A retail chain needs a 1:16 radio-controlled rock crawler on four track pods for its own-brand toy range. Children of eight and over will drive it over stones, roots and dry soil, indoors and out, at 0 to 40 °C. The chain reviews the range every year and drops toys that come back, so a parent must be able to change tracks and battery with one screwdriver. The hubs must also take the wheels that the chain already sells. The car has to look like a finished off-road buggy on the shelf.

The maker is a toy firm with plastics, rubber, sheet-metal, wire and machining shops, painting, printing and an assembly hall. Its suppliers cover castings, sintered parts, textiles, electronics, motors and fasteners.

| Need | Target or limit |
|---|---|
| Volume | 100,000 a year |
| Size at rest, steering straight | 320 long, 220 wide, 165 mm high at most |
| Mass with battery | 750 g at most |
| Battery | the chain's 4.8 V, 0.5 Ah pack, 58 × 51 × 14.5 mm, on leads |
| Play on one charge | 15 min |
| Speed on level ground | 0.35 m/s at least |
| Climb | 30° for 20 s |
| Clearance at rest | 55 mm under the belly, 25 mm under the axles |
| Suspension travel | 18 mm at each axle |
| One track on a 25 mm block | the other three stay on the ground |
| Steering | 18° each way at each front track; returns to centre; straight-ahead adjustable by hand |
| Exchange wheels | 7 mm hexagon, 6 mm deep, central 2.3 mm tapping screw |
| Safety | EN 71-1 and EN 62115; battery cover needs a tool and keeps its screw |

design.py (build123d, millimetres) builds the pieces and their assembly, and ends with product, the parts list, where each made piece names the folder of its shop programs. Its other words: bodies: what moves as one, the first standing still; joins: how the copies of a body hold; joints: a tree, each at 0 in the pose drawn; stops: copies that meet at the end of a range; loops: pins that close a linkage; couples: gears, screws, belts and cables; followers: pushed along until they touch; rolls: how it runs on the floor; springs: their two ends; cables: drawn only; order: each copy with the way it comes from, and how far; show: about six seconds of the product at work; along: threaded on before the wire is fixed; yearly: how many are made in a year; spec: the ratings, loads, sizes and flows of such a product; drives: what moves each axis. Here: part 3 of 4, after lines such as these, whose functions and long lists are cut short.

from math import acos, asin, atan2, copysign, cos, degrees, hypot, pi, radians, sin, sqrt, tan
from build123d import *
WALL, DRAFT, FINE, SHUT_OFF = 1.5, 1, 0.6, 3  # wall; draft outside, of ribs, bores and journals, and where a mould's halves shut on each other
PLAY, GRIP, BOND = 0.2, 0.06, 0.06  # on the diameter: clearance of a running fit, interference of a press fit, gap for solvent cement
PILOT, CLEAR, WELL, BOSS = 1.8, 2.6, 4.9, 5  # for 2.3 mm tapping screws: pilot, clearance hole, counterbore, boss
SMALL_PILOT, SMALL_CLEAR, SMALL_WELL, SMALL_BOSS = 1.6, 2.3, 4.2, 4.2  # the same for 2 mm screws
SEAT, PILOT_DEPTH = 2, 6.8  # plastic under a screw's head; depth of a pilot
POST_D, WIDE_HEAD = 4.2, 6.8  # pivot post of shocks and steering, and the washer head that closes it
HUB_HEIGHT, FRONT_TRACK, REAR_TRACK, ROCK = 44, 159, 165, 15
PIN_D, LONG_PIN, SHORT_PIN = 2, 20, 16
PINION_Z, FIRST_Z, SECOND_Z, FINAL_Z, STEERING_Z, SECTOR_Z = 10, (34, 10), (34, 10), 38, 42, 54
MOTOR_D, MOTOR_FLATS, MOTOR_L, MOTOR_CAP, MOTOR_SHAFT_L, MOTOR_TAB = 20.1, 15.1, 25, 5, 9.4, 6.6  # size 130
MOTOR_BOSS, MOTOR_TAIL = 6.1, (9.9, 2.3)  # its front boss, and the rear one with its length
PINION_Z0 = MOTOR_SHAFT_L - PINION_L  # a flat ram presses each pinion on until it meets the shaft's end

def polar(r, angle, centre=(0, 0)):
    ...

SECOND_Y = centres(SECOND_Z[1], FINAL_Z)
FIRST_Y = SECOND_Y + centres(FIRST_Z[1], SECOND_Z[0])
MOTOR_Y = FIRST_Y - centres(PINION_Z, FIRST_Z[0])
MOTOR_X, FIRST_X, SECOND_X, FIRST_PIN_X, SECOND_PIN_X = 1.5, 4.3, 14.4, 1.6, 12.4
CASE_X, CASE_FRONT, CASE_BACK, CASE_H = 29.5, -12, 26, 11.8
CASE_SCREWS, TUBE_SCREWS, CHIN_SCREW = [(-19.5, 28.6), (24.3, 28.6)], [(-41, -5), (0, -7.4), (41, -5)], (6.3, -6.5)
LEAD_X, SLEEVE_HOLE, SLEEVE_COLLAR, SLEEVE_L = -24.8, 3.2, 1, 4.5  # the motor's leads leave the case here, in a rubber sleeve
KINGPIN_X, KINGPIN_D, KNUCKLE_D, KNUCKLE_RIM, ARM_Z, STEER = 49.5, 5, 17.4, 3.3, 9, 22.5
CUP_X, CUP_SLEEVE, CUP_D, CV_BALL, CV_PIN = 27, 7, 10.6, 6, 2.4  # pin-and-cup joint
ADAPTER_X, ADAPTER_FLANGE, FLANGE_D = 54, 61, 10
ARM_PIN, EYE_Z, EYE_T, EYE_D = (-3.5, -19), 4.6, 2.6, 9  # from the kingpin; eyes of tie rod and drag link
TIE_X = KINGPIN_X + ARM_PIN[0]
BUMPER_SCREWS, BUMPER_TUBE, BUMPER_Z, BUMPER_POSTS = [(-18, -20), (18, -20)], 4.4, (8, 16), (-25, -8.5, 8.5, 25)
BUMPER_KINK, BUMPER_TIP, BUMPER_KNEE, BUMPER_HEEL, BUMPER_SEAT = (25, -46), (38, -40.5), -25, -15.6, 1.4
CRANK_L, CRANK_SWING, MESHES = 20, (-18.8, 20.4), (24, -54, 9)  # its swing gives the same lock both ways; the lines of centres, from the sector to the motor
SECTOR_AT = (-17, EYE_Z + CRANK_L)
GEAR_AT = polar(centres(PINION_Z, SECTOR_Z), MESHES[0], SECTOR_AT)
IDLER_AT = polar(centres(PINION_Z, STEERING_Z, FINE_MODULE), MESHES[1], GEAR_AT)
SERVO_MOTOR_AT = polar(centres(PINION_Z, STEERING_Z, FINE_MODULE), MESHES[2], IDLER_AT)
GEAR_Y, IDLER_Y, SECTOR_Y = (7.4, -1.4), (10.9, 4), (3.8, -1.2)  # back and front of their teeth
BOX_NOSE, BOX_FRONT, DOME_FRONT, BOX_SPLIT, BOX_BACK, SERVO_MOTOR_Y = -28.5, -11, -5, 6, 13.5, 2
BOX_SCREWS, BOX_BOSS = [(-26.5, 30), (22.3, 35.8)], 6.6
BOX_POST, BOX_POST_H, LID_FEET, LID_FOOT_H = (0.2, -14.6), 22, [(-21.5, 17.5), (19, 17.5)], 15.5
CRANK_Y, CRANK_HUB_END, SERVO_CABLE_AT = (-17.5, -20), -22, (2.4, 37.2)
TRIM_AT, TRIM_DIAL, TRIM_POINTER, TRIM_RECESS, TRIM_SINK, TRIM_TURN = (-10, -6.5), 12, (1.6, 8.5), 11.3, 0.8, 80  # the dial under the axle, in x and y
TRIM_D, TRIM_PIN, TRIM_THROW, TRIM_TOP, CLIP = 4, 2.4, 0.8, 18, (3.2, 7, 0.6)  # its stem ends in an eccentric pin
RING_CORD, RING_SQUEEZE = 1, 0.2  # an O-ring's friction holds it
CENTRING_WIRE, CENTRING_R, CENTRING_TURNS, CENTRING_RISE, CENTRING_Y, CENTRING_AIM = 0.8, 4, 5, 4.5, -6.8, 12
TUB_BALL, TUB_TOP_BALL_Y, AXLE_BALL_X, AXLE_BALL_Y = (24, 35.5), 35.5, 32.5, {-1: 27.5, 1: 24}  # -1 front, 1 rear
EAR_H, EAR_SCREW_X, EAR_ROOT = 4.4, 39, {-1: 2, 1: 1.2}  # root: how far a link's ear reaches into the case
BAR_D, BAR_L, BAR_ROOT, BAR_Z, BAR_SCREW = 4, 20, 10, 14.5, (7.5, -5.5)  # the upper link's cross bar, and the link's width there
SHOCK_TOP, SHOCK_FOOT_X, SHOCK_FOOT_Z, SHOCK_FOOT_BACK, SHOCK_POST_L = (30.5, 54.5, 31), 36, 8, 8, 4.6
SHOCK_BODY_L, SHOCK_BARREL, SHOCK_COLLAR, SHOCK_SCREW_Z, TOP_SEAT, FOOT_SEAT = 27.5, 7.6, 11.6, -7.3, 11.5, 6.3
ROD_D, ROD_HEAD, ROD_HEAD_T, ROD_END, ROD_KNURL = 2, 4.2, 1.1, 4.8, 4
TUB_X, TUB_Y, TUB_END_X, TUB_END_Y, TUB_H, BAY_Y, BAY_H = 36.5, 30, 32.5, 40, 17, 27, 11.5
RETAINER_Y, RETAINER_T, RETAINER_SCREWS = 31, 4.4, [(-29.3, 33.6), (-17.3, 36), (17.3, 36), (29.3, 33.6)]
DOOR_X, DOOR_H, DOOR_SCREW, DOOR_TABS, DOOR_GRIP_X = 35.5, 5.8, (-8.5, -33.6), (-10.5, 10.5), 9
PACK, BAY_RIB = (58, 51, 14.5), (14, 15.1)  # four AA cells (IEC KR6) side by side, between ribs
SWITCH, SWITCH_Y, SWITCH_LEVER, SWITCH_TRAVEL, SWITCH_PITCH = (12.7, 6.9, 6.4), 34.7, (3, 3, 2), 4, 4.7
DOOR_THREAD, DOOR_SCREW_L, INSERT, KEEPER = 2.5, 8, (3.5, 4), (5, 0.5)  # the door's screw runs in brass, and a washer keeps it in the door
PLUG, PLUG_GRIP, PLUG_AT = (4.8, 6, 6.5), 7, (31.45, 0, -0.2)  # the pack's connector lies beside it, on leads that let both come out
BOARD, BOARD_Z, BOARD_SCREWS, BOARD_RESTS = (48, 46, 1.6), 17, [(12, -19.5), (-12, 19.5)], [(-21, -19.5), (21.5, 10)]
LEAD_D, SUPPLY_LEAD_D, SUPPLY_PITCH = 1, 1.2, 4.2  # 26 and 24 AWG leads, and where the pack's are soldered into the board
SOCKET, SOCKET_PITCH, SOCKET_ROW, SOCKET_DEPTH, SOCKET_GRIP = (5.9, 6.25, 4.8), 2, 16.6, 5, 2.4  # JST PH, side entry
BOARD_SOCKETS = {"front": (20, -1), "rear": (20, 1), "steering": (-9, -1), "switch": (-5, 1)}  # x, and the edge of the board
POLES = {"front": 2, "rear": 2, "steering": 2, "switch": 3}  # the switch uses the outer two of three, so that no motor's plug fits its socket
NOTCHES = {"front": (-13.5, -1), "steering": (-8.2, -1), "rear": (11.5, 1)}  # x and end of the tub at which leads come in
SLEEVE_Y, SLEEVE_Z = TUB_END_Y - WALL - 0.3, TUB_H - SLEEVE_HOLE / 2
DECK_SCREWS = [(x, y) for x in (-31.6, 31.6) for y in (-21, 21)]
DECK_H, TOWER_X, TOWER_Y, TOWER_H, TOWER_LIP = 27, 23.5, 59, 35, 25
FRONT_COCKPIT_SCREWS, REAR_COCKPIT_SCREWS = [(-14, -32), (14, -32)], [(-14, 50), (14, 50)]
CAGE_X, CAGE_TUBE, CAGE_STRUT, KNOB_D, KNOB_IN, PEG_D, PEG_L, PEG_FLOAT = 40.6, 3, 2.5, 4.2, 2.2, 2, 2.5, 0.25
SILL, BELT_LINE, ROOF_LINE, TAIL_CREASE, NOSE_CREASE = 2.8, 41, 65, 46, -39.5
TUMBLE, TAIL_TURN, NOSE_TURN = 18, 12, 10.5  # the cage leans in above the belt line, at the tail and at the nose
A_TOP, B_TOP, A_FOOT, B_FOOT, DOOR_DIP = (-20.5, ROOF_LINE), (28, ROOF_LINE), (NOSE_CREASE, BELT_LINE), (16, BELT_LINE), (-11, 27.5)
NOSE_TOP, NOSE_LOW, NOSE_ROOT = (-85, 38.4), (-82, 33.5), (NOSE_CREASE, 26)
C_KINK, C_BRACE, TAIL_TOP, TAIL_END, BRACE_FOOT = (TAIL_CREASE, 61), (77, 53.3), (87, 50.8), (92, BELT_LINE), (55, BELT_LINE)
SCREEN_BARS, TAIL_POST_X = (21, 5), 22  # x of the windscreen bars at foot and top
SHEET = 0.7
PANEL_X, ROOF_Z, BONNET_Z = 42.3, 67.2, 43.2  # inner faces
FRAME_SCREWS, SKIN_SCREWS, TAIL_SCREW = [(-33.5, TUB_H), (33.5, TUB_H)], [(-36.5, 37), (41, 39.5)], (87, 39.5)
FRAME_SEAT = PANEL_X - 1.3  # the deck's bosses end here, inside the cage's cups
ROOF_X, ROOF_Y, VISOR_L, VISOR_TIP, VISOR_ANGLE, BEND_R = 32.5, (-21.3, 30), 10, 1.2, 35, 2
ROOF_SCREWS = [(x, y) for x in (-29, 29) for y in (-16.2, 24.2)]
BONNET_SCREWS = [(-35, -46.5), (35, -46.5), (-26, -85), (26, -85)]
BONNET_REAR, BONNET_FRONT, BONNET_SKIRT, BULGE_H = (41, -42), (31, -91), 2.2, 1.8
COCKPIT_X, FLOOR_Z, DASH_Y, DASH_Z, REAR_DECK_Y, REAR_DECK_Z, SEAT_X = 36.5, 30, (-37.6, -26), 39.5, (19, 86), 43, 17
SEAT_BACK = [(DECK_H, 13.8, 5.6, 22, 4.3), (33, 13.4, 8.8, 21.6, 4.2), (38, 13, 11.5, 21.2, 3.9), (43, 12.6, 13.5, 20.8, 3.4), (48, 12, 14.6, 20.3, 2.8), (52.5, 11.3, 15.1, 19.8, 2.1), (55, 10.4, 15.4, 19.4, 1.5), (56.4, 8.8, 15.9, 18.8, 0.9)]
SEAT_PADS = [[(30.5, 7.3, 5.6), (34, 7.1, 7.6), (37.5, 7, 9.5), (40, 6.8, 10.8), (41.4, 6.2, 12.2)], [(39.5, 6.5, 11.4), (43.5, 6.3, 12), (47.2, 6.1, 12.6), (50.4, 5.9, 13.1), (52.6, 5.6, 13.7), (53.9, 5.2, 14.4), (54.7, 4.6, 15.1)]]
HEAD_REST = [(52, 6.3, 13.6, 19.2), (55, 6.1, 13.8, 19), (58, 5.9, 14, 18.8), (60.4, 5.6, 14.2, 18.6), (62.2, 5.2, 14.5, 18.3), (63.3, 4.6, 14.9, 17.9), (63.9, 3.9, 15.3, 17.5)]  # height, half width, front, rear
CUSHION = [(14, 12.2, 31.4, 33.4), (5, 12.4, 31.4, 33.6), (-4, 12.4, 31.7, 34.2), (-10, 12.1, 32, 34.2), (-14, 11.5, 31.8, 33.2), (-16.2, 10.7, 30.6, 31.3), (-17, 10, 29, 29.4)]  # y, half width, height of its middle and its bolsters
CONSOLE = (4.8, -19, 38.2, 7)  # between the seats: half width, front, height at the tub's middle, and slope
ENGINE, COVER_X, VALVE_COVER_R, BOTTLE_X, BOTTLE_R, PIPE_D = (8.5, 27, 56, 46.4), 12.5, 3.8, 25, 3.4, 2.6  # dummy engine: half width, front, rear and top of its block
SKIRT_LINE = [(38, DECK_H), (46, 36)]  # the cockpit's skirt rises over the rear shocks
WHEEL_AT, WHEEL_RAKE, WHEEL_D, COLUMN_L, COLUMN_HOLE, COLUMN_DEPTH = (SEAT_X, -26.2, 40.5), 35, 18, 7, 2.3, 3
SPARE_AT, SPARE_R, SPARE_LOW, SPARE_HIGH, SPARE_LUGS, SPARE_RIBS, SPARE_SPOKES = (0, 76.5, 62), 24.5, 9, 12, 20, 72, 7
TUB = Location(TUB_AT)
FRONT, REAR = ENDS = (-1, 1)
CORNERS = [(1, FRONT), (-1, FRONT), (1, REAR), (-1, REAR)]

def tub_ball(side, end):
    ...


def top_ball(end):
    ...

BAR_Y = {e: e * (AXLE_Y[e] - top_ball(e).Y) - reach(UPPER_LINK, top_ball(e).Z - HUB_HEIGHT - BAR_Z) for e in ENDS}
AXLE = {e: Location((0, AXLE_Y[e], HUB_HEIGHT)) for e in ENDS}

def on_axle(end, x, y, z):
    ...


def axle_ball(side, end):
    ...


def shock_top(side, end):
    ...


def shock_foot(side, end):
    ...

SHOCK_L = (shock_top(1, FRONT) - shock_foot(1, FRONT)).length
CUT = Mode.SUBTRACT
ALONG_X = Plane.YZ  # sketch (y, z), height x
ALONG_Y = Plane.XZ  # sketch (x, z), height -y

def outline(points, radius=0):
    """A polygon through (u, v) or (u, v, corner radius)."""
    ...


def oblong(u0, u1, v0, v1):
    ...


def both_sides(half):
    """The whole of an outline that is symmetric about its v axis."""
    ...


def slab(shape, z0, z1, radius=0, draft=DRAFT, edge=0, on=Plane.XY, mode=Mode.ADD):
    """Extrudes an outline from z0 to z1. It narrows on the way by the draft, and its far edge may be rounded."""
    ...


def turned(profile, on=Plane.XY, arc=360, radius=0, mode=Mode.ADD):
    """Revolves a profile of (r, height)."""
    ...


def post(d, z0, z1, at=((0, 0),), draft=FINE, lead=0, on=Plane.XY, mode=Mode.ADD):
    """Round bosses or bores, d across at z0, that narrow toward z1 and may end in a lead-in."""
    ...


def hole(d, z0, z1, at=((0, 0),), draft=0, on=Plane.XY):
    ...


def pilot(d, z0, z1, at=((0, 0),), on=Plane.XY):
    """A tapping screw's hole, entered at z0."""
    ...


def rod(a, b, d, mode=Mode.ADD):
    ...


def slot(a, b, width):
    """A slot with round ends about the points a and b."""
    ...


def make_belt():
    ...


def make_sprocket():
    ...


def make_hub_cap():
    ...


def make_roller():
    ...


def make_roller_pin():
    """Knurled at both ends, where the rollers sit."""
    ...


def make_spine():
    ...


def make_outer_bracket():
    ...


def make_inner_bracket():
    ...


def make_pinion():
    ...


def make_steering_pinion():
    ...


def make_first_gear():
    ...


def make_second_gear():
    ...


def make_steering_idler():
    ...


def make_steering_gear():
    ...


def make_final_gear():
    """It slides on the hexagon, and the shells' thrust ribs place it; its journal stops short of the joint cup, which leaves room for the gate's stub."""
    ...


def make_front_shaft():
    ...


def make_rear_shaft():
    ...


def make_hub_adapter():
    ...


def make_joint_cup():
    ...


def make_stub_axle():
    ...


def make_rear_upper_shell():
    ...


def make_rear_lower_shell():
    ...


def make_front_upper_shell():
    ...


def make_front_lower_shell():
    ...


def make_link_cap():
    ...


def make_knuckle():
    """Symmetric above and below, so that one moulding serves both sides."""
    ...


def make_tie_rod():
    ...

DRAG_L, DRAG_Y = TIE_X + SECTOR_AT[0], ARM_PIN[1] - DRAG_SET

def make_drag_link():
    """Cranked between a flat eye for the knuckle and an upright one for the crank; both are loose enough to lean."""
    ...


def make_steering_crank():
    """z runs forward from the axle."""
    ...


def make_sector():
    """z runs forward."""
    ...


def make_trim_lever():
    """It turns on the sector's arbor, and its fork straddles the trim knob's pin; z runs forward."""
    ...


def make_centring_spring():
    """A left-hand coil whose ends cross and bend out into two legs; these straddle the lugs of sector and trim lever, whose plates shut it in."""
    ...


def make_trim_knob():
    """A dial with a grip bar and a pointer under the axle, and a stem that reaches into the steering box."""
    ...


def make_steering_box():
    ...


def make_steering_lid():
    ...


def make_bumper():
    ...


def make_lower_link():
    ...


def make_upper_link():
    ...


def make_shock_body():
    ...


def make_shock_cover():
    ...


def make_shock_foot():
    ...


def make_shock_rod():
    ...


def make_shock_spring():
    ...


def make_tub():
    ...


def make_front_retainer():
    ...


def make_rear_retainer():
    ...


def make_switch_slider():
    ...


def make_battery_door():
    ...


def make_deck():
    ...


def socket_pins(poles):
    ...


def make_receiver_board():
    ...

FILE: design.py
# ---- Cockpit and spare wheel
def smooth_section(half, on):
    """A closed curve that is symmetric about the v axis of a plane."""
    points = [on.from_local_coords(p) for p in both_sides(half)]
    return Wire([Edge.make_spline(points, periodic=True, parameters=list(range(len(points) + 1)))])

def upholstery(x, rows):
    """Lofts a rounded pad through rows of height, half width, front and rear."""
    add(Solid.make_loft([smooth_section([(0, front), (0.7 * w, 0.9 * front + 0.1 * rear), (w, (front + rear) / 2), (0.7 * w, 0.1 * front + 0.9 * rear), (0, rear)], Plane((x, 0, z))) for z, w, front, rear in rows]))


def seat_back(x):
    """Hollow in front, between two round bolsters."""
    add(Solid.make_loft([smooth_section([(0, front), (0.45 * w, front - 0.12 * wing), (0.68 * w, front - 0.7 * wing), (0.86 * w, front - wing), (0.985 * w, 0.75 * (front - wing) + 0.25 * rear), (0.985 * w, 0.35 * (front - wing) + 0.65 * rear),
                                         (0.84 * w, 0.06 * front + 0.94 * rear), (0.45 * w, rear), (0, rear)], Plane((x, 0, z))) for z, w, front, rear, wing in SEAT_BACK]))


def seat_cushion(x):
    """Dished between two round bolsters, and rounded off in front."""
    sections = []
    for y, w, middle, bolster in CUSHION:
        half = [(0, middle), (0.42 * w, middle + 0.08 * (bolster - middle)), (0.62 * w, (middle + 2 * bolster) / 3), (0.8 * w, bolster), (0.96 * w, 0.8 * bolster + 0.2 * DECK_H), (1.05 * w, DECK_H + 0.5)]
        points = [Vector(x - u, y, z) for u, z in half[:0:-1]] + [Vector(x + u, y, z) for u, z in half]
        sections.append(Wire([Edge.make_spline(points, parameters=list(range(len(points)))), Edge.make_line(points[-1], points[0])]))
    add(Solid.make_loft(sections))


def lying(x, profile, z=REAR_DECK_Z - 0.2):
    """The upper half of a round thing that lies along y."""
    turned(profile, Plane((x, 0, z), x_dir=(-1, 0, 0), z_dir=(0, 1, 0)), 180)


def pipe(points, bend, d=PIPE_D):
    """It lies half sunk in the rear deck."""
    with BuildLine(Plane.XY.offset(REAR_DECK_Z - 0.1), mode=Mode.PRIVATE) as path:
        FilletPolyline(*points, radius=bend)
    line = Plane.XY.offset(REAR_DECK_Z - 0.1 - (path.wire() @ 0).Z).location * path.wire()
    add(Solid.sweep(Face(Wire.make_circle(d / 2, Plane(line @ 0, x_dir=(0, 0, 1), z_dir=line % 0))), line))


def engine():
    """What stands on the dummy engine and round it: ribs, air filter, pulley, straps, exhausts and radiator."""
    half, front, rear, top = ENGINE
    for y in range(front + 15, rear - 2, 3):
        slab(slot((2.6 - half, y), (half - 2.6, y), 1.3), top - 0.3, top + 0.9, draft=10)
    turned([(0, top - 0.3), (5.2, top - 0.3), (5.1, top + 1.2), (4.4, top + 1.7), (3.6, top + 1.7), (3.4, top + 1.3), (1.4, top + 1.3), (1.2, top + 2.2), (0, top + 2.2)], Plane((0, front + 7.5, 0)))
    lying(0, [(0, front - 2.6), (4.6, front - 2.4), (4.6, front - 1.2), (2, front - 1.1), (2, front + 1), (0, front + 1)])
    for way in (-1, 1):
        for y in range(front + 5, rear - 3, 4):
            lying(way * COVER_X, [(VALVE_COVER_R - 0.5, y - 0.6), (VALVE_COVER_R + 0.5, y - 0.45), (VALVE_COVER_R + 0.5, y + 0.45), (VALVE_COVER_R - 0.5, y + 0.6)])
        for y in (29, 37):
            lying(way * BOTTLE_X, [(BOTTLE_R - 0.5, y - 0.8), (BOTTLE_R + 0.4, y - 0.7), (BOTTLE_R + 0.4, y + 0.7), (BOTTLE_R - 0.5, y + 0.8)])
        lying(way * BOTTLE_X, [(0, 20.8), (1.7, 20.9), (1.7, 22.2), (1.1, 22.3), (1.1, 26), (0, 26)])
        pipe([(way * BOTTLE_X, 21.6), (way * 31.5, 21.6), (way * 31.5, 44)], 3, 1.4)
        for k, (y, x) in enumerate(((46, 26), (50, 22.8), (54, 19.6))):
            pipe([(way * (COVER_X + 1.5), y), (way * x, y), (way * (x - 3), 72)], 5.5 - k)
        slab(slot((way * 19.8, 74), (way * 18.6, 79), 9.6), REAR_DECK_Z - 0.5, REAR_DECK_Z + 2.2, draft=8, edge=1.6)  # silencer
        for y in range(62, 84, 3):
            slab(slot((way * 7, y), (way * 11.6, y), 1.3), REAR_DECK_Z - 0.3, REAR_DECK_Z + 1.2, draft=10)


def cockpit_bodies(inset=0):
    x, (dash0, dash1), (deck0, deck1) = COCKPIT_X - inset, DASH_Y, REAR_DECK_Y
    edge = 0.6 if inset else 1.2
    slab(oblong(0.5 - x, x - 0.5, dash0 + 3, deck0 + 4), DECK_H, FLOOR_Z - inset)
    slab(oblong(-x, x, dash0 + inset, dash1 - inset), DECK_H, DASH_Z - inset, radius=3 - inset, edge=edge)
    slab(oblong(5.5 - x, x - 5.5, dash0 + 5.2 + inset, dash1 - 0.4 - inset), DASH_Z - 3, DASH_Z + 5.5 - inset, radius=2.2 - inset, draft=3, edge=edge)
    slab(both_sides([(x, deck0 + inset), (x, TAIL_CREASE - 4), (x - 9.5, deck1 - inset)]), DECK_H, REAR_DECK_Z - inset, radius=3 - inset, edge=edge)
    slab(oblong(inset - 5.3, 5.3 - inset, dash1 - 3, deck0 + 3), DECK_H, 33.5 - inset, draft=3, edge=edge)
    half, front, top, slope = CONSOLE
    with BuildPart(mode=Mode.PRIVATE) as console:
        slab(oblong(inset - half, half - inset, front + inset, deck0 + 5), DECK_H, REAR_DECK_Z, radius=3.2 - inset, draft=2)
        split(bisect_by=Plane((0, 0, top - inset), z_dir=(0, *polar(1, 90 + slope))), keep=Keep.BOTTOM)
        fillet(console.faces().sort_by(Axis.Z)[-1].edges(), edge)
    add(console.part)
    half, front, rear, top = ENGINE
    slab(oblong(inset - half, half - inset, front + inset, rear - inset), REAR_DECK_Z - 3, top - inset, radius=3 - inset, draft=4, edge=edge)
    post(10 - 2 * inset, REAR_DECK_Z - 3, SPARE_AT[2] - SPARE_LOW - inset, [SPARE_AT[:2]], draft=2)
    for way in (-1, 1):
        for at, r, y0, y1 in ((COVER_X, VALVE_COVER_R - inset, front + 1 + inset, rear - 1 - inset), (BOTTLE_X, BOTTLE_R - inset, 23.5 + inset, 43 - inset)):
            slab(slot((way * at, y0 + r), (way * at, y1 - r), 2 * r + 0.4), REAR_DECK_Z - 3, REAR_DECK_Z - 0.2 + r, draft=2, edge=r - 0.3)


COLUMN = Plane(WHEEL_AT, x_dir=(1, 0, 0), z_dir=(0, cos(radians(WHEEL_RAKE)), sin(radians(WHEEL_RAKE))))


def make_cockpit(drilled=True):
    with BuildPart() as cockpit:
        cockpit_bodies()
        for way in (-1, 1):
            x = way * SEAT_X
            seat_cushion(x)
            seat_back(x)
            for pad in SEAT_PADS:
                upholstery(x, [(z, w, front, 17.6 - 0.02 * z) for z, w, front in pad])
            upholstery(x, HEAD_REST)
            slab(oblong(way * 25.5, way * (COCKPIT_X - 0.6), DASH_Y[0] + 0.8, DASH_Y[1] - 0.8), DASH_Z - 1, DASH_Z + 2.6, radius=2, draft=12, edge=1)
        engine()
        slab(oblong(SEAT_X - 7, SEAT_X + 7, DASH_Y[1] - 4.4, DASH_Y[1] - 1), DASH_Z + 4.8, DASH_Z + 8, radius=1.5, draft=8, edge=0.9)  # instrument hood
        for x in (-4.5, 0, 4.5):  # gauges
            slab(slot((x, DASH_Y[1] - 4), (x, DASH_Y[1] - 2.8), 2.6), DASH_Z + 5, DASH_Z + 6.6, draft=10, edge=0.5)
        turned([(0, CONSOLE[2] - 0.5), (1.6, CONSOLE[2] - 0.5), (1.4, CONSOLE[2] + 2.8, 1.2), (0, CONSOLE[2] + 2.8)])  # gear knob
        slab(slot((0, -7), (0, -15), 2.4), CONSOLE[2] - 2.4, CONSOLE[2] - 0.4, draft=6, edge=0.6)  # hand brake
        with BuildPart(mode=CUT):
            cockpit_bodies(WALL)
            for x in (-SEAT_X, SEAT_X):
                slab(oblong(x - 10.4, x + 10.4, -13.6, 11), DECK_H, 29.9, radius=3, draft=3, edge=1)
                for bolster in (x - 8.7, x + 8.7):
                    slab(slot((bolster, -10), (bolster, 9), 3.1), DECK_H, 31.6, draft=2, edge=1)
                add(Solid.make_loft([Plane((x, 0, z)).location * outline(oblong(2 - w, w - 2, front + 1.2, REAR_DECK_Y[0] - 0.025 * (z - DECK_H)), 0.9).outer_wire() for z, w, front, *_ in SEAT_BACK[:6]], ruled=True))
            post(BOSS, DECK_H, DASH_Z + 6, FRONT_COCKPIT_SCREWS, draft=-FINE, mode=CUT)
            post(BOSS, TOWER_H, REAR_DECK_Z + 5, REAR_COCKPIT_SCREWS, draft=-FINE, mode=CUT)
            slab(oblong(SEAT_X - 2.6, SEAT_X + 2.6, DASH_Y[1] - 3.6, DASH_Y[1] - 0.5), FLOOR_Z + 5, DASH_Z + 6, draft=-FINE, mode=CUT)
        slab([*SKIRT_LINE, (100, SKIRT_LINE[1][1]), (100, DECK_H)], -50, 50, draft=0, on=ALONG_X, mode=CUT)
        post(BOSS - 0.1, SKIRT_LINE[1][1], TOWER_H, REAR_COCKPIT_SCREWS)
        pilot(PILOT, DECK_H, DASH_Z - WALL, FRONT_COCKPIT_SCREWS)
        pilot(PILOT, TOWER_H, TOWER_H + PILOT_DEPTH, REAR_COCKPIT_SCREWS)
        hole(CLEAR, SPARE_AT[2] - SPARE_LOW - 2, SPARE_AT[2], [SPARE_AT[:2]])
        if drilled:
            hole(COLUMN_HOLE, 2, -COLUMN_DEPTH, on=COLUMN)
    return cockpit.part


def make_steering_wheel():
    with BuildPart() as wheel:
        with Locations((0, 0, COLUMN_L)):
            Torus(WHEEL_D / 2 - 1.1, 1.1, rotation=(0, 0, -90))
        with PolarLocations(0, 3, angular_range=270):
            slab(oblong(0, WHEEL_D / 2 - 1.1, -0.8, 0.8), COLUMN_L - 0.6, COLUMN_L + 0.6, draft=0)
        peg = (COLUMN_HOLE - BOND) / 2
        turned([(0, -COLUMN_DEPTH), (peg - 0.3, -COLUMN_DEPTH), (peg, 0.4 - COLUMN_DEPTH), (peg, 1.2), (1.7, 1.6), (1.9, COLUMN_L - 1.6), (2.8, COLUMN_L), (2.3, COLUMN_L + 1.3), (0, COLUMN_L + 1.5)])
    return wheel.part


def make_spare_top():
    r, top = SPARE_R, SPARE_HIGH - 1.2
    with BuildPart() as spare:
        turned([(0, 0), (r - 0.1, 0), (r - 0.17, 4), (r - 1.1, 4), (r - 1.3, top, 3), (16.8, top + 0.3), (16.5, top - 0.5), (15.9, top - 0.5), (15.7, top + 0.3), (14.6, top + 0.3), (14.2, top - 0.7), (4.2, top - 2.4), (3.9, top - 1.4),
                (2.2, top - 1.4), (2, top - 2), (0, top - 2)])
        with PolarLocations(r, SPARE_RIBS):
            slab(oblong(-0.9, 0.4, -0.6, 0.6), 0, 3.9)
        with PolarLocations(r, SPARE_LUGS):
            slab(oblong(-4.6, -0.25, -1.9, 1.9), 3, SPARE_HIGH - 0.7, draft=1.5)
            slab(oblong(-4.38, -0.47, -1.68, 1.68), SPARE_HIGH - 0.7, SPARE_HIGH, draft=25)
        turned([(BOSS / 2 + 0.2, 0), (r - 2.5, 0), (r - 2.8, top - WALL, 2), (15, top - WALL), (13.8, top - 2.4), (BOSS / 2 + 0.3, top - 4.2)], mode=CUT)
        with PolarLocations(0, SPARE_SPOKES):
            slab([(5.6, 0), (13.4, -3.9), (14, 0), (13.4, 3.9)], SPARE_HIGH, 4, radius=0.6, draft=FINE, mode=CUT)
        with PolarLocations(0, SPARE_SPOKES, 180 / SPARE_SPOKES):
            slab(slot((8.6, 0), (12.9, 0), 1.3), SPARE_HIGH, 4, draft=FINE, mode=CUT)
        post(1.1, top - 1.6, top - 1, [polar(3.1, 360 * k / 5) for k in range(5)], draft=8)  # wheel nuts
        post(BOSS + 0.4, 0, WALL - SPARE_LOW)
        pilot(PILOT, WALL - SPARE_LOW, top - 4.2)
        turned([(r - 2.5, 0), (r - 2.45, -1.2), (r - 1.55, -1.2), (r - 1.5, 0)])  # lip
    return spare.part


def make_spare_bottom():
    r = SPARE_R
    with BuildPart() as spare:
        turned([(0, 0), (r - 0.5, 0), (r - 0.7, -SPARE_LOW, 1.5), (0, -SPARE_LOW)])
        with PolarLocations(r, SPARE_LUGS, 180 / SPARE_LUGS):
            slab(oblong(-3, 0.1, -1.9, 1.9), 0, -SPARE_LOW + 0.3, draft=1.5)
        turned([(0, 0), (r - 1.4, 0), (r - 1.45, -1.4), (r - 2.1, -1.4), (r - 2.3, WALL - SPARE_LOW, 0.8), (0, WALL - SPARE_LOW)], mode=CUT)
        hole(CLEAR, -SPARE_LOW, 0)
    return spare.part


# ---- Cage
def cage_x(y, z):
    """Where the tubes of the left cage side lie."""
    return CAGE_X - tan(radians(TUMBLE)) * max(z - BELT_LINE, 0) - tan(radians(TAIL_TURN)) * max(y - TAIL_CREASE, 0) - tan(radians(NOSE_TURN)) * max(NOSE_CREASE - y, 0)


def node(point, side=1, inward=0):
    return Vector(side * (cage_x(*point) - inward), *point)


def crossing(a, b):
    """Where a tube passes the tail's crease."""
    return TAIL_CREASE, a[1] + (b[1] - a[1]) * (TAIL_CREASE - a[0]) / (b[0] - a[0])


SOCKETS = [NOSE_TOP, A_FOOT, A_TOP, B_TOP, TAIL_TOP, TAIL_END]
BEND_AT = Vector(PANEL_X - BEND_R, TAIL_CREASE + 0.2, 0)  # the axis of the side panel's bend
TAIL = Plane(BEND_AT + Vector(*polar(BEND_R, TAIL_TURN)), x_dir=polar(1, 90 + TAIL_TURN), z_dir=polar(1, TAIL_TURN))  # the inner face of its tail
TAIL_SCREW_AT = ((TAIL_SCREW[0] - TAIL.origin.Y) / cos(radians(TAIL_TURN)), TAIL_SCREW[1])


def make_left_cage(drilled=True):
    rail = [NOSE_TOP, NOSE_LOW, NOSE_ROOT, (-37.5, SILL), (36.5, SILL), (39.5, 25), (TAIL_CREASE, 27.5), (88, 35.5), TAIL_END, TAIL_TOP, C_KINK, B_TOP, A_TOP, A_FOOT]
    waist = [TAIL_END, (TAIL_CREASE, BELT_LINE), B_FOOT, DOOR_DIP, A_FOOT, NOSE_ROOT]
    struts = [[B_FOOT, B_TOP], [B_TOP, crossing(B_TOP, BRACE_FOOT), BRACE_FOOT, C_BRACE]]
    lines = [(rail, CAGE_TUBE), (waist, CAGE_TUBE - 0.2), *[(line, CAGE_STRUT) for line in struts]]
    with BuildPart() as cage:
        for point in SOCKETS:
            turned([(0, -KNOB_IN), (KNOB_D / 2 - 0.1, -KNOB_IN), (KNOB_D / 2, 1.65, 1.1), (0, 1.65)], Plane(node(point), z_dir=(1, 0, 0)))
        for line, d in lines:
            for point in line[1:-1]:
                if point not in SOCKETS:
                    with Locations(node(point)):
                        Sphere(d / 2 + 0.08, rotation=(0, 90, 0))
            for a, b in zip(line, line[1:]):
                rod(node(a), node(b), d)
        for y, z in FRAME_SCREWS:
            slab(oblong(y, y * 1.15, z - 2, z + 2), CAGE_X - 0.7, CAGE_X + 0.7, draft=0, on=ALONG_X)
        for end in (PANEL_X, FRAME_SEAT - 2):
            post(7, CAGE_X, end, FRAME_SCREWS, draft=2, on=ALONG_X)
        for end in (PANEL_X, PANEL_X - 5.3):
            post(SMALL_BOSS + 0.4, CAGE_X, end, SKIN_SCREWS, draft=2, on=ALONG_X)
        turned([(0, 0), (2.2, 0), (2.5, -1.7), (1.65, -5.3), (0, -5.3)], Plane(TAIL.from_local_coords(TAIL_SCREW_AT), z_dir=TAIL.z_dir))
        hole(4.8, FRAME_SEAT - 2, FRAME_SEAT, FRAME_SCREWS, draft=DRAFT, on=ALONG_X)
        hole(SMALL_CLEAR, FRAME_SEAT, PANEL_X, FRAME_SCREWS, on=ALONG_X)
        hole(SMALL_PILOT, PANEL_X, PANEL_X - 6, SKIN_SCREWS, on=ALONG_X)
        if drilled:
            hole(SMALL_PILOT, 0, -6, [TAIL_SCREW_AT], on=TAIL)
        for point in SOCKETS:  # the socket at the windscreen's foot places the top; its other three are slots that point at it
            mouth_at = node(point).X - KNOB_IN
            if point in (NOSE_TOP, A_TOP, B_TOP):
                along = (Vector(point) - Vector(A_FOOT)).normalized() * PEG_FLOAT
                slab(slot(Vector(point) - along, Vector(point) + along, PEG_D), mouth_at, mouth_at + PEG_L + 0.3, draft=0, on=ALONG_X, mode=CUT)
            else:
                hole(PEG_D, mouth_at, mouth_at + PEG_L + 0.3, [point], on=ALONG_X)
    return cage.part


def make_right_cage(drilled=True):
    with BuildPart() as cage:
        add(make_left_cage(drilled))
        mirror(about=Plane.YZ, mode=Mode.REPLACE)
    return cage.part


def cross_tube(point):
    """A tube from side to side, with a peg at each end."""
    x, peg = cage_x(*point) - KNOB_IN, (PEG_D - BOND) / 2
    half = [(CAGE_TUBE / 2, x), (peg, x), (peg, x + PEG_L - 0.3), (peg - 0.3, x + PEG_L), (0, x + PEG_L)]
    turned([(r, -h) for r, h in reversed(half)] + half, Plane((0, *point), x_dir=(0, 1, 0), z_dir=(1, 0, 0)))


def screen_bar(way):
    return Vector(way * SCREEN_BARS[0], A_FOOT[0] + 1.4, BELT_LINE), Vector(way * SCREEN_BARS[1], A_TOP[0] - 1.4, ROOF_LINE)


def make_cage_top():
    with BuildPart() as top:
        for point in SOCKETS[:4]:
            cross_tube(point)
        for way in (-1, 1):
            rod(*screen_bar(way), CAGE_STRUT)
            with Locations(*screen_bar(way)):
                Sphere(CAGE_STRUT / 2 + 0.1)
            slab(oblong(way * 26, way * 29, A_TOP[0], B_TOP[0]), ROOF_LINE, ROOF_LINE + 1.3, draft=2)  # rails under roof and bonnet
            slab([(way * 22.5, NOSE_TOP[0]), (way * 25.5, NOSE_TOP[0]), (way * 35.5, A_FOOT[0]), (way * 32.5, A_FOOT[0])], BELT_LINE, BELT_LINE + 1.3, draft=2)
            slab(oblong(way * 22.3, way * 26, NOSE_TOP[0] - 1, NOSE_TOP[0] + 2.4), NOSE_TOP[1], BELT_LINE + 1.2, draft=2)
        for screws, level, seat in ((ROOF_SCREWS, ROOF_LINE, ROOF_Z), (BONNET_SCREWS[:2], BELT_LINE, BONNET_Z), (BONNET_SCREWS[2:], NOSE_TOP[1], BONNET_Z)):
            post(SMALL_BOSS, level, seat, screws)
            post(SMALL_BOSS, level, min(seat - 5.3, level - 1.7), screws)
            pilot(SMALL_PILOT, seat, seat - 7, screws)
    return top.part


TAIL_FRAME = Plane((0, *TAIL_END), x_dir=(1, 0, 0), z_dir=(0, TAIL_END[1] - TAIL_TOP[1], TAIL_TOP[0] - TAIL_END[0])).location


def make_cage_tail():
    with BuildPart() as tail, Locations(TAIL_FRAME.inverse()):
        for point in SOCKETS[4:]:
            cross_tube(point)
        for way in (-1, 1):
            rod((way * TAIL_POST_X, *TAIL_TOP), (way * (TAIL_POST_X + 1), *TAIL_END), CAGE_TUBE - 0.3)
    return tail.part


# ---- Aluminium panels
def cut_through(slots, screws, z0, z1, on=Plane.XY):
    add([on.location * Solid.extrude(slot(*s).translate((0, 0, z0)), (0, 0, z1 - z0)) for s in slots], mode=CUT)
    hole(SMALL_CLEAR, z0, z1, screws, on=on)


ROOF_PLAN = [(-ROOF_X, ROOF_Y[0]), (ROOF_X, ROOF_Y[0]), (ROOF_X, ROOF_Y[1], 3), (-ROOF_X, ROOF_Y[1], 3)]
VISOR_PLAN = [(ROOF_X, 0), (-ROOF_X, 0), (-ROOF_X, -VISOR_TIP, 0.8), (0, -VISOR_L, 10), (ROOF_X, -VISOR_TIP, 0.8)]
ROOF_SLOTS = [s for w in (-1, 1) for s in [((w * 29.5, y - 1.5), (w * 29.5, y + 1.5), 1.4) for y in (13.5, 5, -3.5)] + [((w * 24.6, -11), (w * 24.6, -16), 1.3), ((w * 21.4, -10), (w * 21.4, -18.5), 1.3)]]


def make_roof():
    axis = Plane((0, ROOF_Y[0], ROOF_Z - BEND_R), x_dir=(0, 0, 1), z_dir=(1, 0, 0))
    visor = Plane(Location(axis.origin, (VISOR_ANGLE, 0, 0)) * Location((0, 0, BEND_R)))
    with BuildPart() as roof:
        slab(ROOF_PLAN, ROOF_Z, ROOF_Z + SHEET, draft=0)
        turned(oblong(BEND_R, BEND_R + SHEET, -ROOF_X, ROOF_X), axis, VISOR_ANGLE)
        slab(VISOR_PLAN, 0, SHEET, draft=0, on=visor)
        cut_through(ROOF_SLOTS, ROOF_SCREWS, ROOF_Z, ROOF_Z + SHEET)
    return roof.part


SIDE_EDGE = (25, 44)  # lower and upper end of the bend
SIDE_PLAN = [(BEND_AT.Y, SIDE_EDGE[0]), (BEND_AT.Y, SIDE_EDGE[1]), (17.5, SIDE_EDGE[1], 2), (-11, 27.5, 1.5), (-38.5, 42.5, 1.5), (-41.8, 41, 1.5), (-39.5, 23, 1), (-48, 26, 1.5), (-46.5, 14, 3), (-41.5, 3, 2), (37.5, 3, 2), (41, 24, 1.5)]
TAIL_PLAN = [(0, SIDE_EDGE[0]), (43, 33, 3), (47.5, 41, 1.5), (45, SIDE_EDGE[1], 1.5), (0, SIDE_EDGE[1])]
SIDE_SLOTS = ([((30 - 4 * k, 13), (28 - 4 * k, 6.5), 1.3) for k in range(15)] + [((-11.5 - 3.5 * k, 24.3 + 1.8 * k), (-15 - 3.5 * k, 21.3 + 1.8 * k), 1.3) for k in range(7)]
              + [((-35 - 1.1 * k - 2.2 * (k > 1), 6 + 3.7 * k), (-39.5 - 1.45 * k, 7.2 + 3.9 * k), 1.4) for k in range(5)])
TAIL_SLOTS = [((4 + 7.6 * k, 40), (7 + 7.6 * k, 40), 1.7) for k in range(3)]


def make_left_panel():
    with BuildPart() as panel:
        slab(SIDE_PLAN, PANEL_X, PANEL_X + SHEET, draft=0, on=ALONG_X)
        turned(oblong(BEND_R, BEND_R + SHEET, *SIDE_EDGE), Plane(BEND_AT), TAIL_TURN)
        slab(TAIL_PLAN, 0, SHEET, draft=0, on=TAIL)
        cut_through(SIDE_SLOTS, FRAME_SCREWS + SKIN_SCREWS, PANEL_X, PANEL_X + SHEET, ALONG_X)
        cut_through(TAIL_SLOTS, [TAIL_SCREW_AT], 0, SHEET, TAIL)
    return panel.part


def make_right_panel():
    with BuildPart() as panel:
        add(make_left_panel())
        mirror(about=Plane.YZ, mode=Mode.REPLACE)
    return panel.part


BONNET_SLOTS = [s for w in (-1, 1) for s in [((w * (27.5 - 0.55 * k), -51.5 - 4 * k), (w * (34.5 - 0.85 * k), -52.5 - 4 * k), 1.5) for k in range(8)]
                + [((w * x, -44.6), (w * (x - 0.8), -48.2), 1.3) for x in (8, 11.6, 15.2, 25.5, 29.1)]]
BONNET_VENTS = [both_sides([(0, y - 4), (w, y - 0.9, 0.5), (w + 1.3, y + 1.8, 0.5), (w - 0.2, y + 2.2, 0.5), (w - 1.1, y + 0.6), (0, y - 2.2)]) for w, y in ((14, -54), (12.6, -62.5), (11, -71))]


def bonnet_form(skin, below=0):
    """All that lies under the bonnet's inner (0) or outer (SHEET) face: a turned-down edge and a bulge that fades toward the nose."""
    (x0, y0), (x1, y1), lean = BONNET_REAR, BONNET_FRONT, 35
    flare = (x0 - x1) / (y0 - y1)
    grow = (skin - SHEET) / cos(radians(lean)) + below * tan(radians(lean))
    slope = Plane((0, y0, BONNET_Z + BULGE_H + skin), x_dir=(1, 0, 0), z_dir=(0, -BULGE_H / 38, 1))
    with BuildPart(mode=Mode.PRIVATE) as form:
        slab(both_sides([(x1 + grow * (1 - flare), y1 - grow, 5 + grow), (x0 + grow + 12 * flare, y0 + 12, 0)]), BONNET_Z - BONNET_SKIRT - below, BONNET_Z + skin, draft=lean, edge=WALL + skin)
        slab(both_sides([(12 + skin / 4, -44), (20.5 + skin / 4, 6)]), 0, -2.6, draft=-50, on=slope)
    return form.part


def make_bonnet():
    with BuildPart() as bonnet:
        add(bonnet_form(SHEET))
        add(bonnet_form(0, 1), mode=CUT)
        split(bisect_by=ALONG_Y.offset(-BONNET_REAR[1]))
        cut_through(BONNET_SLOTS, BONNET_SCREWS, BONNET_Z - 0.5, BONNET_Z + 4)
        for vent in BONNET_VENTS:
            slab(vent, BONNET_Z - 0.5, BONNET_Z + 4, draft=0, mode=CUT)
    return bonnet.part


# ---- Bought parts
def tapping_screw(d, length, flange=0):
    r, high = 0.95 * d, 0.83 * d
    with BuildPart() as screw:
        turned([(0, -length), (0.1 * d, -length), (d / 2, 0.8 * d - length), (d / 2, 0), (r, 0), (r, 0.48 * d), (0.64 * d, high), (0, high)])
        if flange:
            post(flange, 0, 0.6, draft=0)
        with PolarLocations(0, 2, angular_range=180):  # cross recess
            slab(both_sides([(0.15 * d, 0.35 * d), (0.55 * d, high)]), -0.1 * d, 0.1 * d, draft=0, on=ALONG_Y, mode=CUT)
    return screw.part


def make_screw():
    return tapping_screw(2.3, 8)


def make_hub_screw():
    return tapping_screw(2.3, 10)


def make_small_screw():
    return tapping_screw(2, 6)


def make_long_screw():
    return tapping_screw(2, 8)


def make_wide_screw():
    return tapping_screw(2.3, 6, WIDE_HEAD)


def dowel(length):
    with BuildPart() as pin:
        post(PIN_D, 0, length, draft=0)
        chamfer(pin.edges().filter_by(GeomType.CIRCLE), 0.2)
    return pin.part


def make_long_pin():
    return dowel(LONG_PIN)


def make_short_pin():
    return dowel(SHORT_PIN)


def make_trim_ring():
    with BuildPart() as ring:
        Torus((TRIM_D + RING_CORD) / 2, RING_CORD / 2)
    return ring.part


def make_trim_clip():
    groove, outside, thick = CLIP
    with BuildPart() as clip:
        post(outside, 0, thick, draft=0)
        hole(groove, 0, thick)
        slab(both_sides([(0.42 * groove, 0), (0.42 * groove, -0.4 * groove), (0.55 * groove, -outside / 2)]), 0, thick, draft=0, mode=CUT)
    return clip.part


def make_door_screw():
    r = DOOR_THREAD / 2
    with BuildPart() as screw:
        turned([(0, -DOOR_SCREW_L), (r - 0.3, -DOOR_SCREW_L), (r, 0.3 - DOOR_SCREW_L), (r, 0), (2 * r, 0), (2 * r, 0.9), (1.45, 2.1), (0, 2.1)])
        with PolarLocations(0, 2, angular_range=180):  # cross recess
            slab(both_sides([(0.4, 0.9), (1.3, 2.1)]), -0.25, 0.25, draft=0, on=ALONG_Y, mode=CUT)
    return screw.part


def make_door_insert():
    with BuildPart() as insert:
        turned(oblong(DOOR_THREAD / 2, INSERT[0] / 2, -INSERT[1], 0))
    return insert.part


def make_door_washer():
    with BuildPart() as washer:
        turned(oblong(DOOR_THREAD / 2 - 0.02, KEEPER[0] / 2, 0, KEEPER[1]))
    return washer.part


def make_lead_sleeve():
    """Its collar lies inside the wall and takes the pull; the hole squeezes it on two leads."""
    r = SLEEVE_HOLE / 2 + 0.1
    with BuildPart() as sleeve:
        turned([(0, -SLEEVE_COLLAR), (r + 0.5, -SLEEVE_COLLAR), (r + 0.5, 0), (r, 0), (r, WALL), (r - 0.3, SLEEVE_L), (0, SLEEVE_L)])
        hole(2 * LEAD_D, -SLEEVE_COLLAR, SLEEVE_L)
    return sleeve.part


def make_motor():
    with BuildPart() as motor:
        for less, z0, z1 in ((0, 0, MOTOR_CAP - MOTOR_L), (1, MOTOR_CAP - MOTOR_L, -MOTOR_L)):  # can, end cap
            with BuildSketch(Plane.XY.offset(z0)):
                Circle((MOTOR_D - less) / 2)
                Rectangle(MOTOR_D, MOTOR_FLATS - less, mode=Mode.INTERSECT)
            extrude(amount=z1 - z0)
        fillet(motor.faces().sort_by(Axis.Z)[-1].edges(), 0.9)
        post(MOTOR_BOSS, 0, 1.6, draft=0)
        post(MOTOR_TAIL[0], -MOTOR_L, -MOTOR_L - MOTOR_TAIL[1], draft=0)
        hole(PIN_D + 0.04, 2, -2.6)
        with Locations((-MOTOR_TAB, 0), (MOTOR_TAB, 0)):
            slab(oblong(-0.2, 0.2, -1, 1), -MOTOR_L, -MOTOR_L - 3, draft=0)
    return motor.part


def make_motor_shaft():
    with BuildPart() as shaft:
        post(PIN_D, -2.5, MOTOR_SHAFT_L, draft=0, lead=0.2)
    return shaft.part


def make_battery():
    length, width, height = PACK
    with BuildPart() as pack:
        slab(slot((-(length - height) / 2, 0), ((length - height) / 2, 0), height), -width / 2, width / 2, draft=0, on=ALONG_Y)
        fillet(pack.edges().filter_by(Plane.XZ), 1)
    return pack.part


def make_battery_socket():
    x, y, z = PLUG
    with BuildPart() as socket:
        slab(oblong(-x / 2, x / 2, -y / 2, y / 2), 0, z, draft=0)
        slab(oblong(0.5 - x / 2, x / 2 - 0.5, 0.5 - y / 2, y / 2 - 0.5), 0, z - 1.5, draft=0, mode=CUT)
        slab(oblong(-x / 2, 0, -0.8, 0.8), 0, 2.5, draft=0, mode=CUT)  # keyway
    return socket.part


def make_battery_plug():
    x, y, z = PLUG
    with BuildPart() as plug:
        slab(oblong(0.49 - x / 2, x / 2 - 0.49, 0.49 - y / 2, y / 2 - 0.49), -PLUG_GRIP, z - 1.5, draft=0)
        slab(oblong(-x / 2, 0, -0.7, 0.7), -PLUG_GRIP, 2.3, draft=0)  # key
    return plug.part


def board_socket(poles):
    """It stands on the board with its pins at the origin, and opens toward y."""
    x, y, z = Vector(SOCKET) + Vector((poles - 2) * SOCKET_PITCH, 0)
    with BuildPart() as socket:
        slab(oblong(-x / 2, x / 2, 0.3, y), 0, z, draft=0)
        slab(oblong(0.5 - x / 2, x / 2 - 0.5, y - SOCKET_DEPTH, y), 0.6, z - 0.6, draft=0, mode=CUT)
        slab(oblong(-0.6, 0.6, y - 3.5, y), z - 1, z, draft=0, mode=CUT)  # keyway
        post(0.7, 2.4, -3.4, [(pin, 0) for pin in socket_pins(poles)], draft=0)
    return socket.part


def board_plug(poles):
    x, y, z = Vector(SOCKET) + Vector((poles - 2) * SOCKET_PITCH, 0)
    with BuildPart() as plug:
        slab(oblong(0.49 - x / 2, x / 2 - 0.49, y - SOCKET_DEPTH, y + 0.3), 0.59, z - 0.59, draft=0)
        slab(oblong(-x / 2, x / 2, y + 0.3, y + SOCKET_GRIP), 0.3, z, draft=0)
        slab(oblong(-0.5, 0.5, y - 3.3, y + 0.3), z - 1, z, draft=0)  # key
    return plug.part


def make_lead_socket():
    return board_socket(POLES["front"])


def make_lead_plug():
    return board_plug(POLES["front"])


def make_switch_socket():
    return board_socket(POLES["switch"])


def make_switch_plug():
    return board_plug(POLES["switch"])


def make_switch():
    (x, y, z), (lx, ly, _) = SWITCH, SWITCH_LEVER
    with BuildPart() as switch:
        slab(oblong(-x / 2, x / 2, -y / 2, y / 2), 0, z, draft=0)
        slab(oblong(-(lx + SWITCH_TRAVEL) / 2 - 0.1, (lx + SWITCH_TRAVEL) / 2 + 0.1, -ly / 2 - 0.1, ly / 2 + 0.1), 0, 1, draft=0, mode=CUT)
        with GridLocations(SWITCH_PITCH, 1, 3, 1):
            slab(oblong(-0.6, 0.6, -0.2, 0.2), z, z + 3.2, draft=0)
    return switch.part


def make_switch_lever():
    x, y, z = SWITCH_LEVER
    with BuildPart() as lever:
        slab(oblong(-x / 2, x / 2, -y / 2, y / 2), 0.95, -z, draft=0)
    return lever.part


# ---- Places
def facing(at, up, x=None):
    return Plane(at, x_dir=x, z_dir=up).location


def screwed(frame, points, z, up):
    """Screws whose heads bear at height z of a frame and point up (1) or down (-1)."""
    return [frame * facing((x, y, z), (0, 0, up)) for x, y in points]


def between(a, b):
    """Hangs a link or shock from a toward b, with its x across the car."""
    z = (a - b).normalized()
    return facing(a, z, Vector(1, 0, 0) - z * z.X)


def across(end, x, y=0, way=1):
    """On an axis that runs across an axle."""
    return facing(on_axle(end, x, y, 0), (way, 0, 0), (0, way, 0))


def in_box(at, y, way=-1):
    """On an axis that runs lengthwise through the steering box."""
    return AXLE[FRONT] * facing((at[0], y, at[1]), (0, way, 0), (-way, 0, 0))


def axle_screws(end, points, z, up):
    return screwed(AXLE[end], [(x, -end * y) for x, y in points], z, up)


PODS = [across(e, s * (FRONT_TRACK if e == FRONT else REAR_TRACK) / 2, way=s) for s, e in CORNERS]
FLIP = Location((0, 0, 0), (0, 180, 0))
KNUCKLES = [AXLE[FRONT] * Location((s * KINGPIN_X, 0, 0), (0, 90 - 90 * s, 0)) for s in (1, -1)]

MOTORS = [across(e, MOTOR_X, MOTOR_Y) * Rotation(0, 0, 90) for e in ENDS] + [in_box(SERVO_MOTOR_AT, SERVO_MOTOR_Y, 1) * Rotation(0, 0, 90)]
SHOCKS = [between(shock_top(s, e), shock_foot(s, e)) * Rotation(0, 0, 90 - 90 * s) for s, e in CORNERS]
FEET = [place * Location((0, 0, -SHOCK_L)) for place in SHOCKS]
BARS = {e: on_axle(e, 0, BAR_Y[e], BAR_Z) for e in ENDS}
SWITCHED = TUB * Location((SWITCH_TRAVEL / 2, SWITCH_Y, 0))
GEAR_TURN = MESHES[0]  # each steering gear is turned so that its teeth fall into the next one's gaps
IDLER_TURN = MESHES[1] + (MESHES[1] - GEAR_TURN) * STEERING_Z / PINION_Z
PINION_TURN = MESHES[2] + (MESHES[2] - IDLER_TURN) * STEERING_Z / PINION_Z
CENTRING = in_box(SECTOR_AT, CENTRING_Y, 1) * Rotation(0, 0, -90 - CENTRING_AIM)
TRIM = AXLE[FRONT] * Location(TRIM_AT)
CONNECTOR = TUB * facing(PLUG_AT, (0, 1, 0), (-1, 0, 0))
LEAD_SOCKETS = {name: Location((x, end * SOCKET_ROW, BOARD_Z + BOARD[2]), (0, 0, 90 - 90 * end)) for name, (x, end) in BOARD_SOCKETS.items()}
MOTOR_SOCKETS = [LEAD_SOCKETS[name] for name in ("front", "rear", "steering")]
SLEEVES = [facing(on_axle(e, LEAD_X, CASE_BACK - WALL, 0), (0, -e, 0)) for e in ENDS] + [in_box(SERVO_CABLE_AT, BOX_BACK - WALL, 1)]
SLEEVES += [TUB * facing((x, e * SLEEVE_Y, SLEEVE_Z), (0, e, 0)) for x, e in NOTCHES.values()]
SIDE_SCREWS = [(Vector(PANEL_X + SHEET, *p), Vector(1, 0, 0)) for p in FRAME_SCREWS + SKIN_SCREWS] + [(TAIL.from_local_coords((*TAIL_SCREW_AT, SHEET)), TAIL.z_dir)]

if __name__ == "__main__":
    belt, sprocket, hub_cap, roller, spine = make_belt(), make_sprocket(), make_hub_cap(), make_roller(), make_spine()
    outer_bracket, inner_bracket, roller_pin = make_outer_bracket(), make_inner_bracket(), make_roller_pin()
    pinion, first_gear, second_gear, final_gear = make_pinion(), make_first_gear(), make_second_gear(), make_final_gear()
    hub_adapter, joint_cup, stub_axle, knuckle = make_hub_adapter(), make_joint_cup(), make_stub_axle(), make_knuckle()
    lower_link, upper_link, link_cap = make_lower_link(), make_upper_link(), make_link_cap()
    shock_body, shock_cover, foot = make_shock_body(), make_shock_cover(), make_shock_foot()
    shock_rod, shock_spring = make_shock_rod(), make_shock_spring()
    motor, motor_shaft, long_pin, short_pin = make_motor(), make_motor_shaft(), make_long_pin(), make_short_pin()
    screw, small_screw, wide_screw, hub_screw, sleeve = make_screw(), make_small_screw(), make_wide_screw(), make_hub_screw(), make_lead_sleeve()
    long_screw, lead_socket, lead_plug = make_long_screw(), make_lead_socket(), make_lead_plug()
    tie_z = EYE_Z + EYE_T / 2 + 0.3
    assembly = Compound(children=[
        TUB * make_tub(),  # Tub-1
        TUB * make_front_retainer(),  # Front retainer-1
        TUB * make_rear_retainer(),  # Rear retainer-1
        *[place * screw for e in ENDS for place in screwed(TUB, [(x, e * y) for x, y in RETAINER_SCREWS], -SEAT, -1)],  # Retainer screw
        TUB * make_battery_door(),  # Battery door-1
        screwed(TUB, [DOOR_SCREW], -SEAT, -1)[0] * make_door_screw(),  # Door screw-1
        screwed(TUB, [DOOR_SCREW], KEEPER[1] + 0.2, -1)[0] * make_door_insert(),  # Door insert-1
        screwed(TUB, [DOOR_SCREW], 0.1, 1)[0] * make_door_washer(),  # Door washer-1
        TUB * Location((0, 0, BAY_H - 0.4 - PACK[2] / 2)) * make_battery(),  # Battery-1
        CONNECTOR * make_battery_socket(),  # Battery socket-1
        CONNECTOR * make_battery_plug(),  # Battery plug-1
        TUB * Location((0, SWITCH_Y, 0)) * make_switch(),  # Switch-1
        SWITCHED * make_switch_lever(),  # Switch lever-1
        SWITCHED * make_switch_slider(),  # Switch slider-1
        TUB * Location((0, 0, BOARD_Z)) * make_receiver_board(),  # Receiver board-1
        *[place * small_screw for place in screwed(TUB, BOARD_SCREWS, BOARD_Z + BOARD[2], 1)],  # Board screw
        *[TUB * place * lead_socket for place in MOTOR_SOCKETS],  # Lead socket
        TUB * LEAD_SOCKETS["switch"] * make_switch_socket(),  # Switch socket-1
        *[TUB * place * lead_plug for place in MOTOR_SOCKETS],  # Lead plug
        TUB * LEAD_SOCKETS["switch"] * make_switch_plug(),  # Switch plug-1
        *[place * sleeve for place in SLEEVES],  # Lead sleeve
        TUB * make_deck(),  # Deck-1
        *[place * screw for place in screwed(TUB, DECK_SCREWS, BAY_H, -1)],  # Deck screw
        TUB * make_cockpit(),  # Cockpit-1
        *[place * screw for place in screwed(TUB, FRONT_COCKPIT_SCREWS, DECK_H - WALL, -1) + screwed(TUB, REAR_COCKPIT_SCREWS, TOWER_H - SEAT, -1)],  # Cockpit screw
        TUB * COLUMN.location * make_steering_wheel(),  # Steering wheel-1
        TUB * Location(SPARE_AT) * make_spare_top(),  # Spare top-1
        TUB * Location(SPARE_AT) * make_spare_bottom(),  # Spare bottom-1
        screwed(TUB, [SPARE_AT[:2]], SPARE_AT[2] - SPARE_LOW - WALL, -1)[0] * screw,  # Spare screw-1
        TUB * make_left_cage(),  # Left cage-1
        TUB * make_right_cage(),  # Right cage-1
        TUB * make_cage_top(),  # Cage top-1
        TUB * TAIL_FRAME * make_cage_tail(),  # Cage tail-1
        TUB * make_roof(),  # Roof-1
        TUB * make_bonnet(),  # Bonnet-1
        TUB * make_left_panel(),  # Left panel-1
        TUB * make_right_panel(),  # Right panel-1
        *[TUB * facing((s * at.X, at.Y, at.Z), (s * up.X, up.Y, 0)) * small_screw for s in (1, -1) for at, up in SIDE_SCREWS],  # Side screw
        *[place * small_screw for place in screwed(TUB, ROOF_SCREWS, ROOF_Z + SHEET, 1) + screwed(TUB, BONNET_SCREWS, BONNET_Z + SHEET, 1)],  # Top screw
        *[between(tub_ball(s, e), axle_ball(s, e)) * lower_link for s, e in CORNERS],  # Lower link
        *[between(top_ball(e), BARS[e]) * upper_link for e in ENDS],  # Upper link
        *[Location(BARS[e], (0, 0, 90 + 90 * e)) * link_cap for e in ENDS],  # Link cap
        *[place * small_screw for e in ENDS for place in axle_screws(e, [(s * BAR_SCREW[0], BAR_Y[e] + BAR_SCREW[1]) for s in (1, -1)], BAR_Z + SEAT, 1)],  # Cap screw
        *[place * shock_body for place in SHOCKS],  # Shock body
        *[place * shock_cover for place in SHOCKS],  # Shock cover
        *[place * facing((SEAT, 0, SHOCK_SCREW_Z), (1, 0, 0)) * small_screw for place in SHOCKS],  # Shock screw
        *[place * foot for place in FEET],  # Shock foot
        *[place * Location((0, 0, ROD_END)) * shock_rod for place in FEET],  # Shock rod
        *[place * Location((0, 0, FOOT_SEAT)) * shock_spring for place in FEET],  # Shock spring
        *[facing(eye(s, e) + Vector(s * SHOCK_POST_L / 2, 0, 0), (s, 0, 0)) * wide_screw for eye in (shock_top, shock_foot) for s, e in CORNERS],  # Eye screw
        AXLE[FRONT] * make_front_upper_shell(),  # Front upper shell-1
        AXLE[FRONT] * make_front_lower_shell(),  # Front lower shell-1
        AXLE[REAR] * make_rear_upper_shell(),  # Rear upper shell-1
        AXLE[REAR] * make_rear_lower_shell(),  # Rear lower shell-1
        *[place * screw for e in ENDS for place in axle_screws(e, [*CASE_SCREWS, *[(s * EAR_SCREW_X, AXLE_BALL_Y[e]) for s in (1, -1)]], -SEAT, -1)],  # Shell screw
        axle_screws(FRONT, [CHIN_SCREW], SEAT, 1)[0] * screw,  # Chin screw-1
        *[place * small_screw for place in axle_screws(REAR, TUBE_SCREWS, -SEAT, -1)],  # Tube screw
        *[place * motor for place in MOTORS],  # Motor
        *[place * motor_shaft for place in MOTORS],  # Motor shaft
        *[place * Location((0, 0, PINION_Z0), (0, 0, 90)) * pinion for place in MOTORS[:2]],  # Pinion
        MOTORS[2] * Location((0, 0, PINION_Z0), (0, 0, 90 - PINION_TURN)) * make_steering_pinion(),  # Steering pinion-1
        *[across(e, FIRST_X, FIRST_Y) * first_gear for e in ENDS],  # First gear
        *[across(e, SECOND_X, SECOND_Y) * second_gear for e in ENDS],  # Second gear
        in_box(IDLER_AT, IDLER_Y[0]) * Rotation(0, 0, IDLER_TURN) * make_steering_idler(),  # Steering idler-1
        in_box(GEAR_AT, GEAR_Y[0]) * Rotation(0, 0, GEAR_TURN) * make_steering_gear(),  # Steering gear-1
        *[across(e, FIRST_PIN_X, FIRST_Y) * long_pin for e in ENDS],  # First pin
        *[across(e, SECOND_PIN_X, SECOND_Y) * short_pin for e in ENDS],  # Second pin
        *[across(e, SECOND_X) * final_gear for e in ENDS],  # Final gear
        across(FRONT, 0) * make_front_shaft(),  # Front shaft-1
        across(REAR, 0) * make_rear_shaft(),  # Rear shaft-1
        *[across(FRONT, s * CUP_X, way=s) * joint_cup for s in (1, -1)],  # Joint cup
        *[across(FRONT, s * KINGPIN_X, way=s) * stub_axle for s in (1, -1)],  # Stub axle
        *[across(REAR, s * ADAPTER_X, way=s) * hub_adapter for s in (1, -1)],  # Hub adapter
        *[place * knuckle for place in KNUCKLES],  # Knuckle
        AXLE[FRONT] * Location((0, ARM_PIN[1], -EYE_Z), (0, 180, 0)) * make_tie_rod(),  # Tie rod-1
        AXLE[FRONT] * Location((-TIE_X, ARM_PIN[1], EYE_Z)) * make_drag_link(),  # Drag link-1
        *[place * wide_screw for place in axle_screws(FRONT, [(TIE_X, ARM_PIN[1]), (-TIE_X, ARM_PIN[1])], -tie_z, -1) + axle_screws(FRONT, [(-TIE_X, ARM_PIN[1])], tie_z, 1) + [in_box((SECTOR_AT[0], EYE_Z), DRAG_Y - EYE_T / 2 - 0.3)]],  # Link screw
        AXLE[FRONT] * make_steering_box(),  # Steering box-1
        AXLE[FRONT] * make_steering_lid(),  # Steering lid-1
        *[in_box(at, BOX_SPLIT - WALL) * long_screw for at in BOX_SCREWS],  # Box screw
        *[place * small_screw for place in axle_screws(FRONT, [BOX_POST], BOX_POST_H + WALL + 0.1, 1) + axle_screws(FRONT, LID_FEET, LID_FOOT_H + WALL + 0.1, 1)],  # Foot screw
        in_box(SECTOR_AT, 0) * make_sector(),  # Sector-1
        CENTRING * make_centring_spring(),  # Centring spring-1
        in_box(SECTOR_AT, 0) * make_trim_lever(),  # Trim lever-1
        TRIM * make_trim_knob(),  # Trim knob-1
        TRIM * Location((0, 0, TRIM_SINK - CASE_H + 0.75 * RING_CORD)) * make_trim_ring(),  # Trim ring-1
        TRIM * Location((0, 0, 0.05)) * make_trim_clip(),  # Trim clip-1
        in_box(SECTOR_AT, 0) * make_steering_crank(),  # Steering crank-1
        in_box(SECTOR_AT, CRANK_Y[0] - 0.5 - WALL) * screw,  # Crank screw-1
        AXLE[FRONT] * make_bumper(),  # Bumper-1
        *[place * wide_screw for place in axle_screws(FRONT, BUMPER_SCREWS, -CASE_H - BUMPER_SEAT, -1)],  # Bumper screw
        *[pod * belt for pod in PODS],  # Belt
        *[pod * sprocket for pod in PODS],  # Sprocket
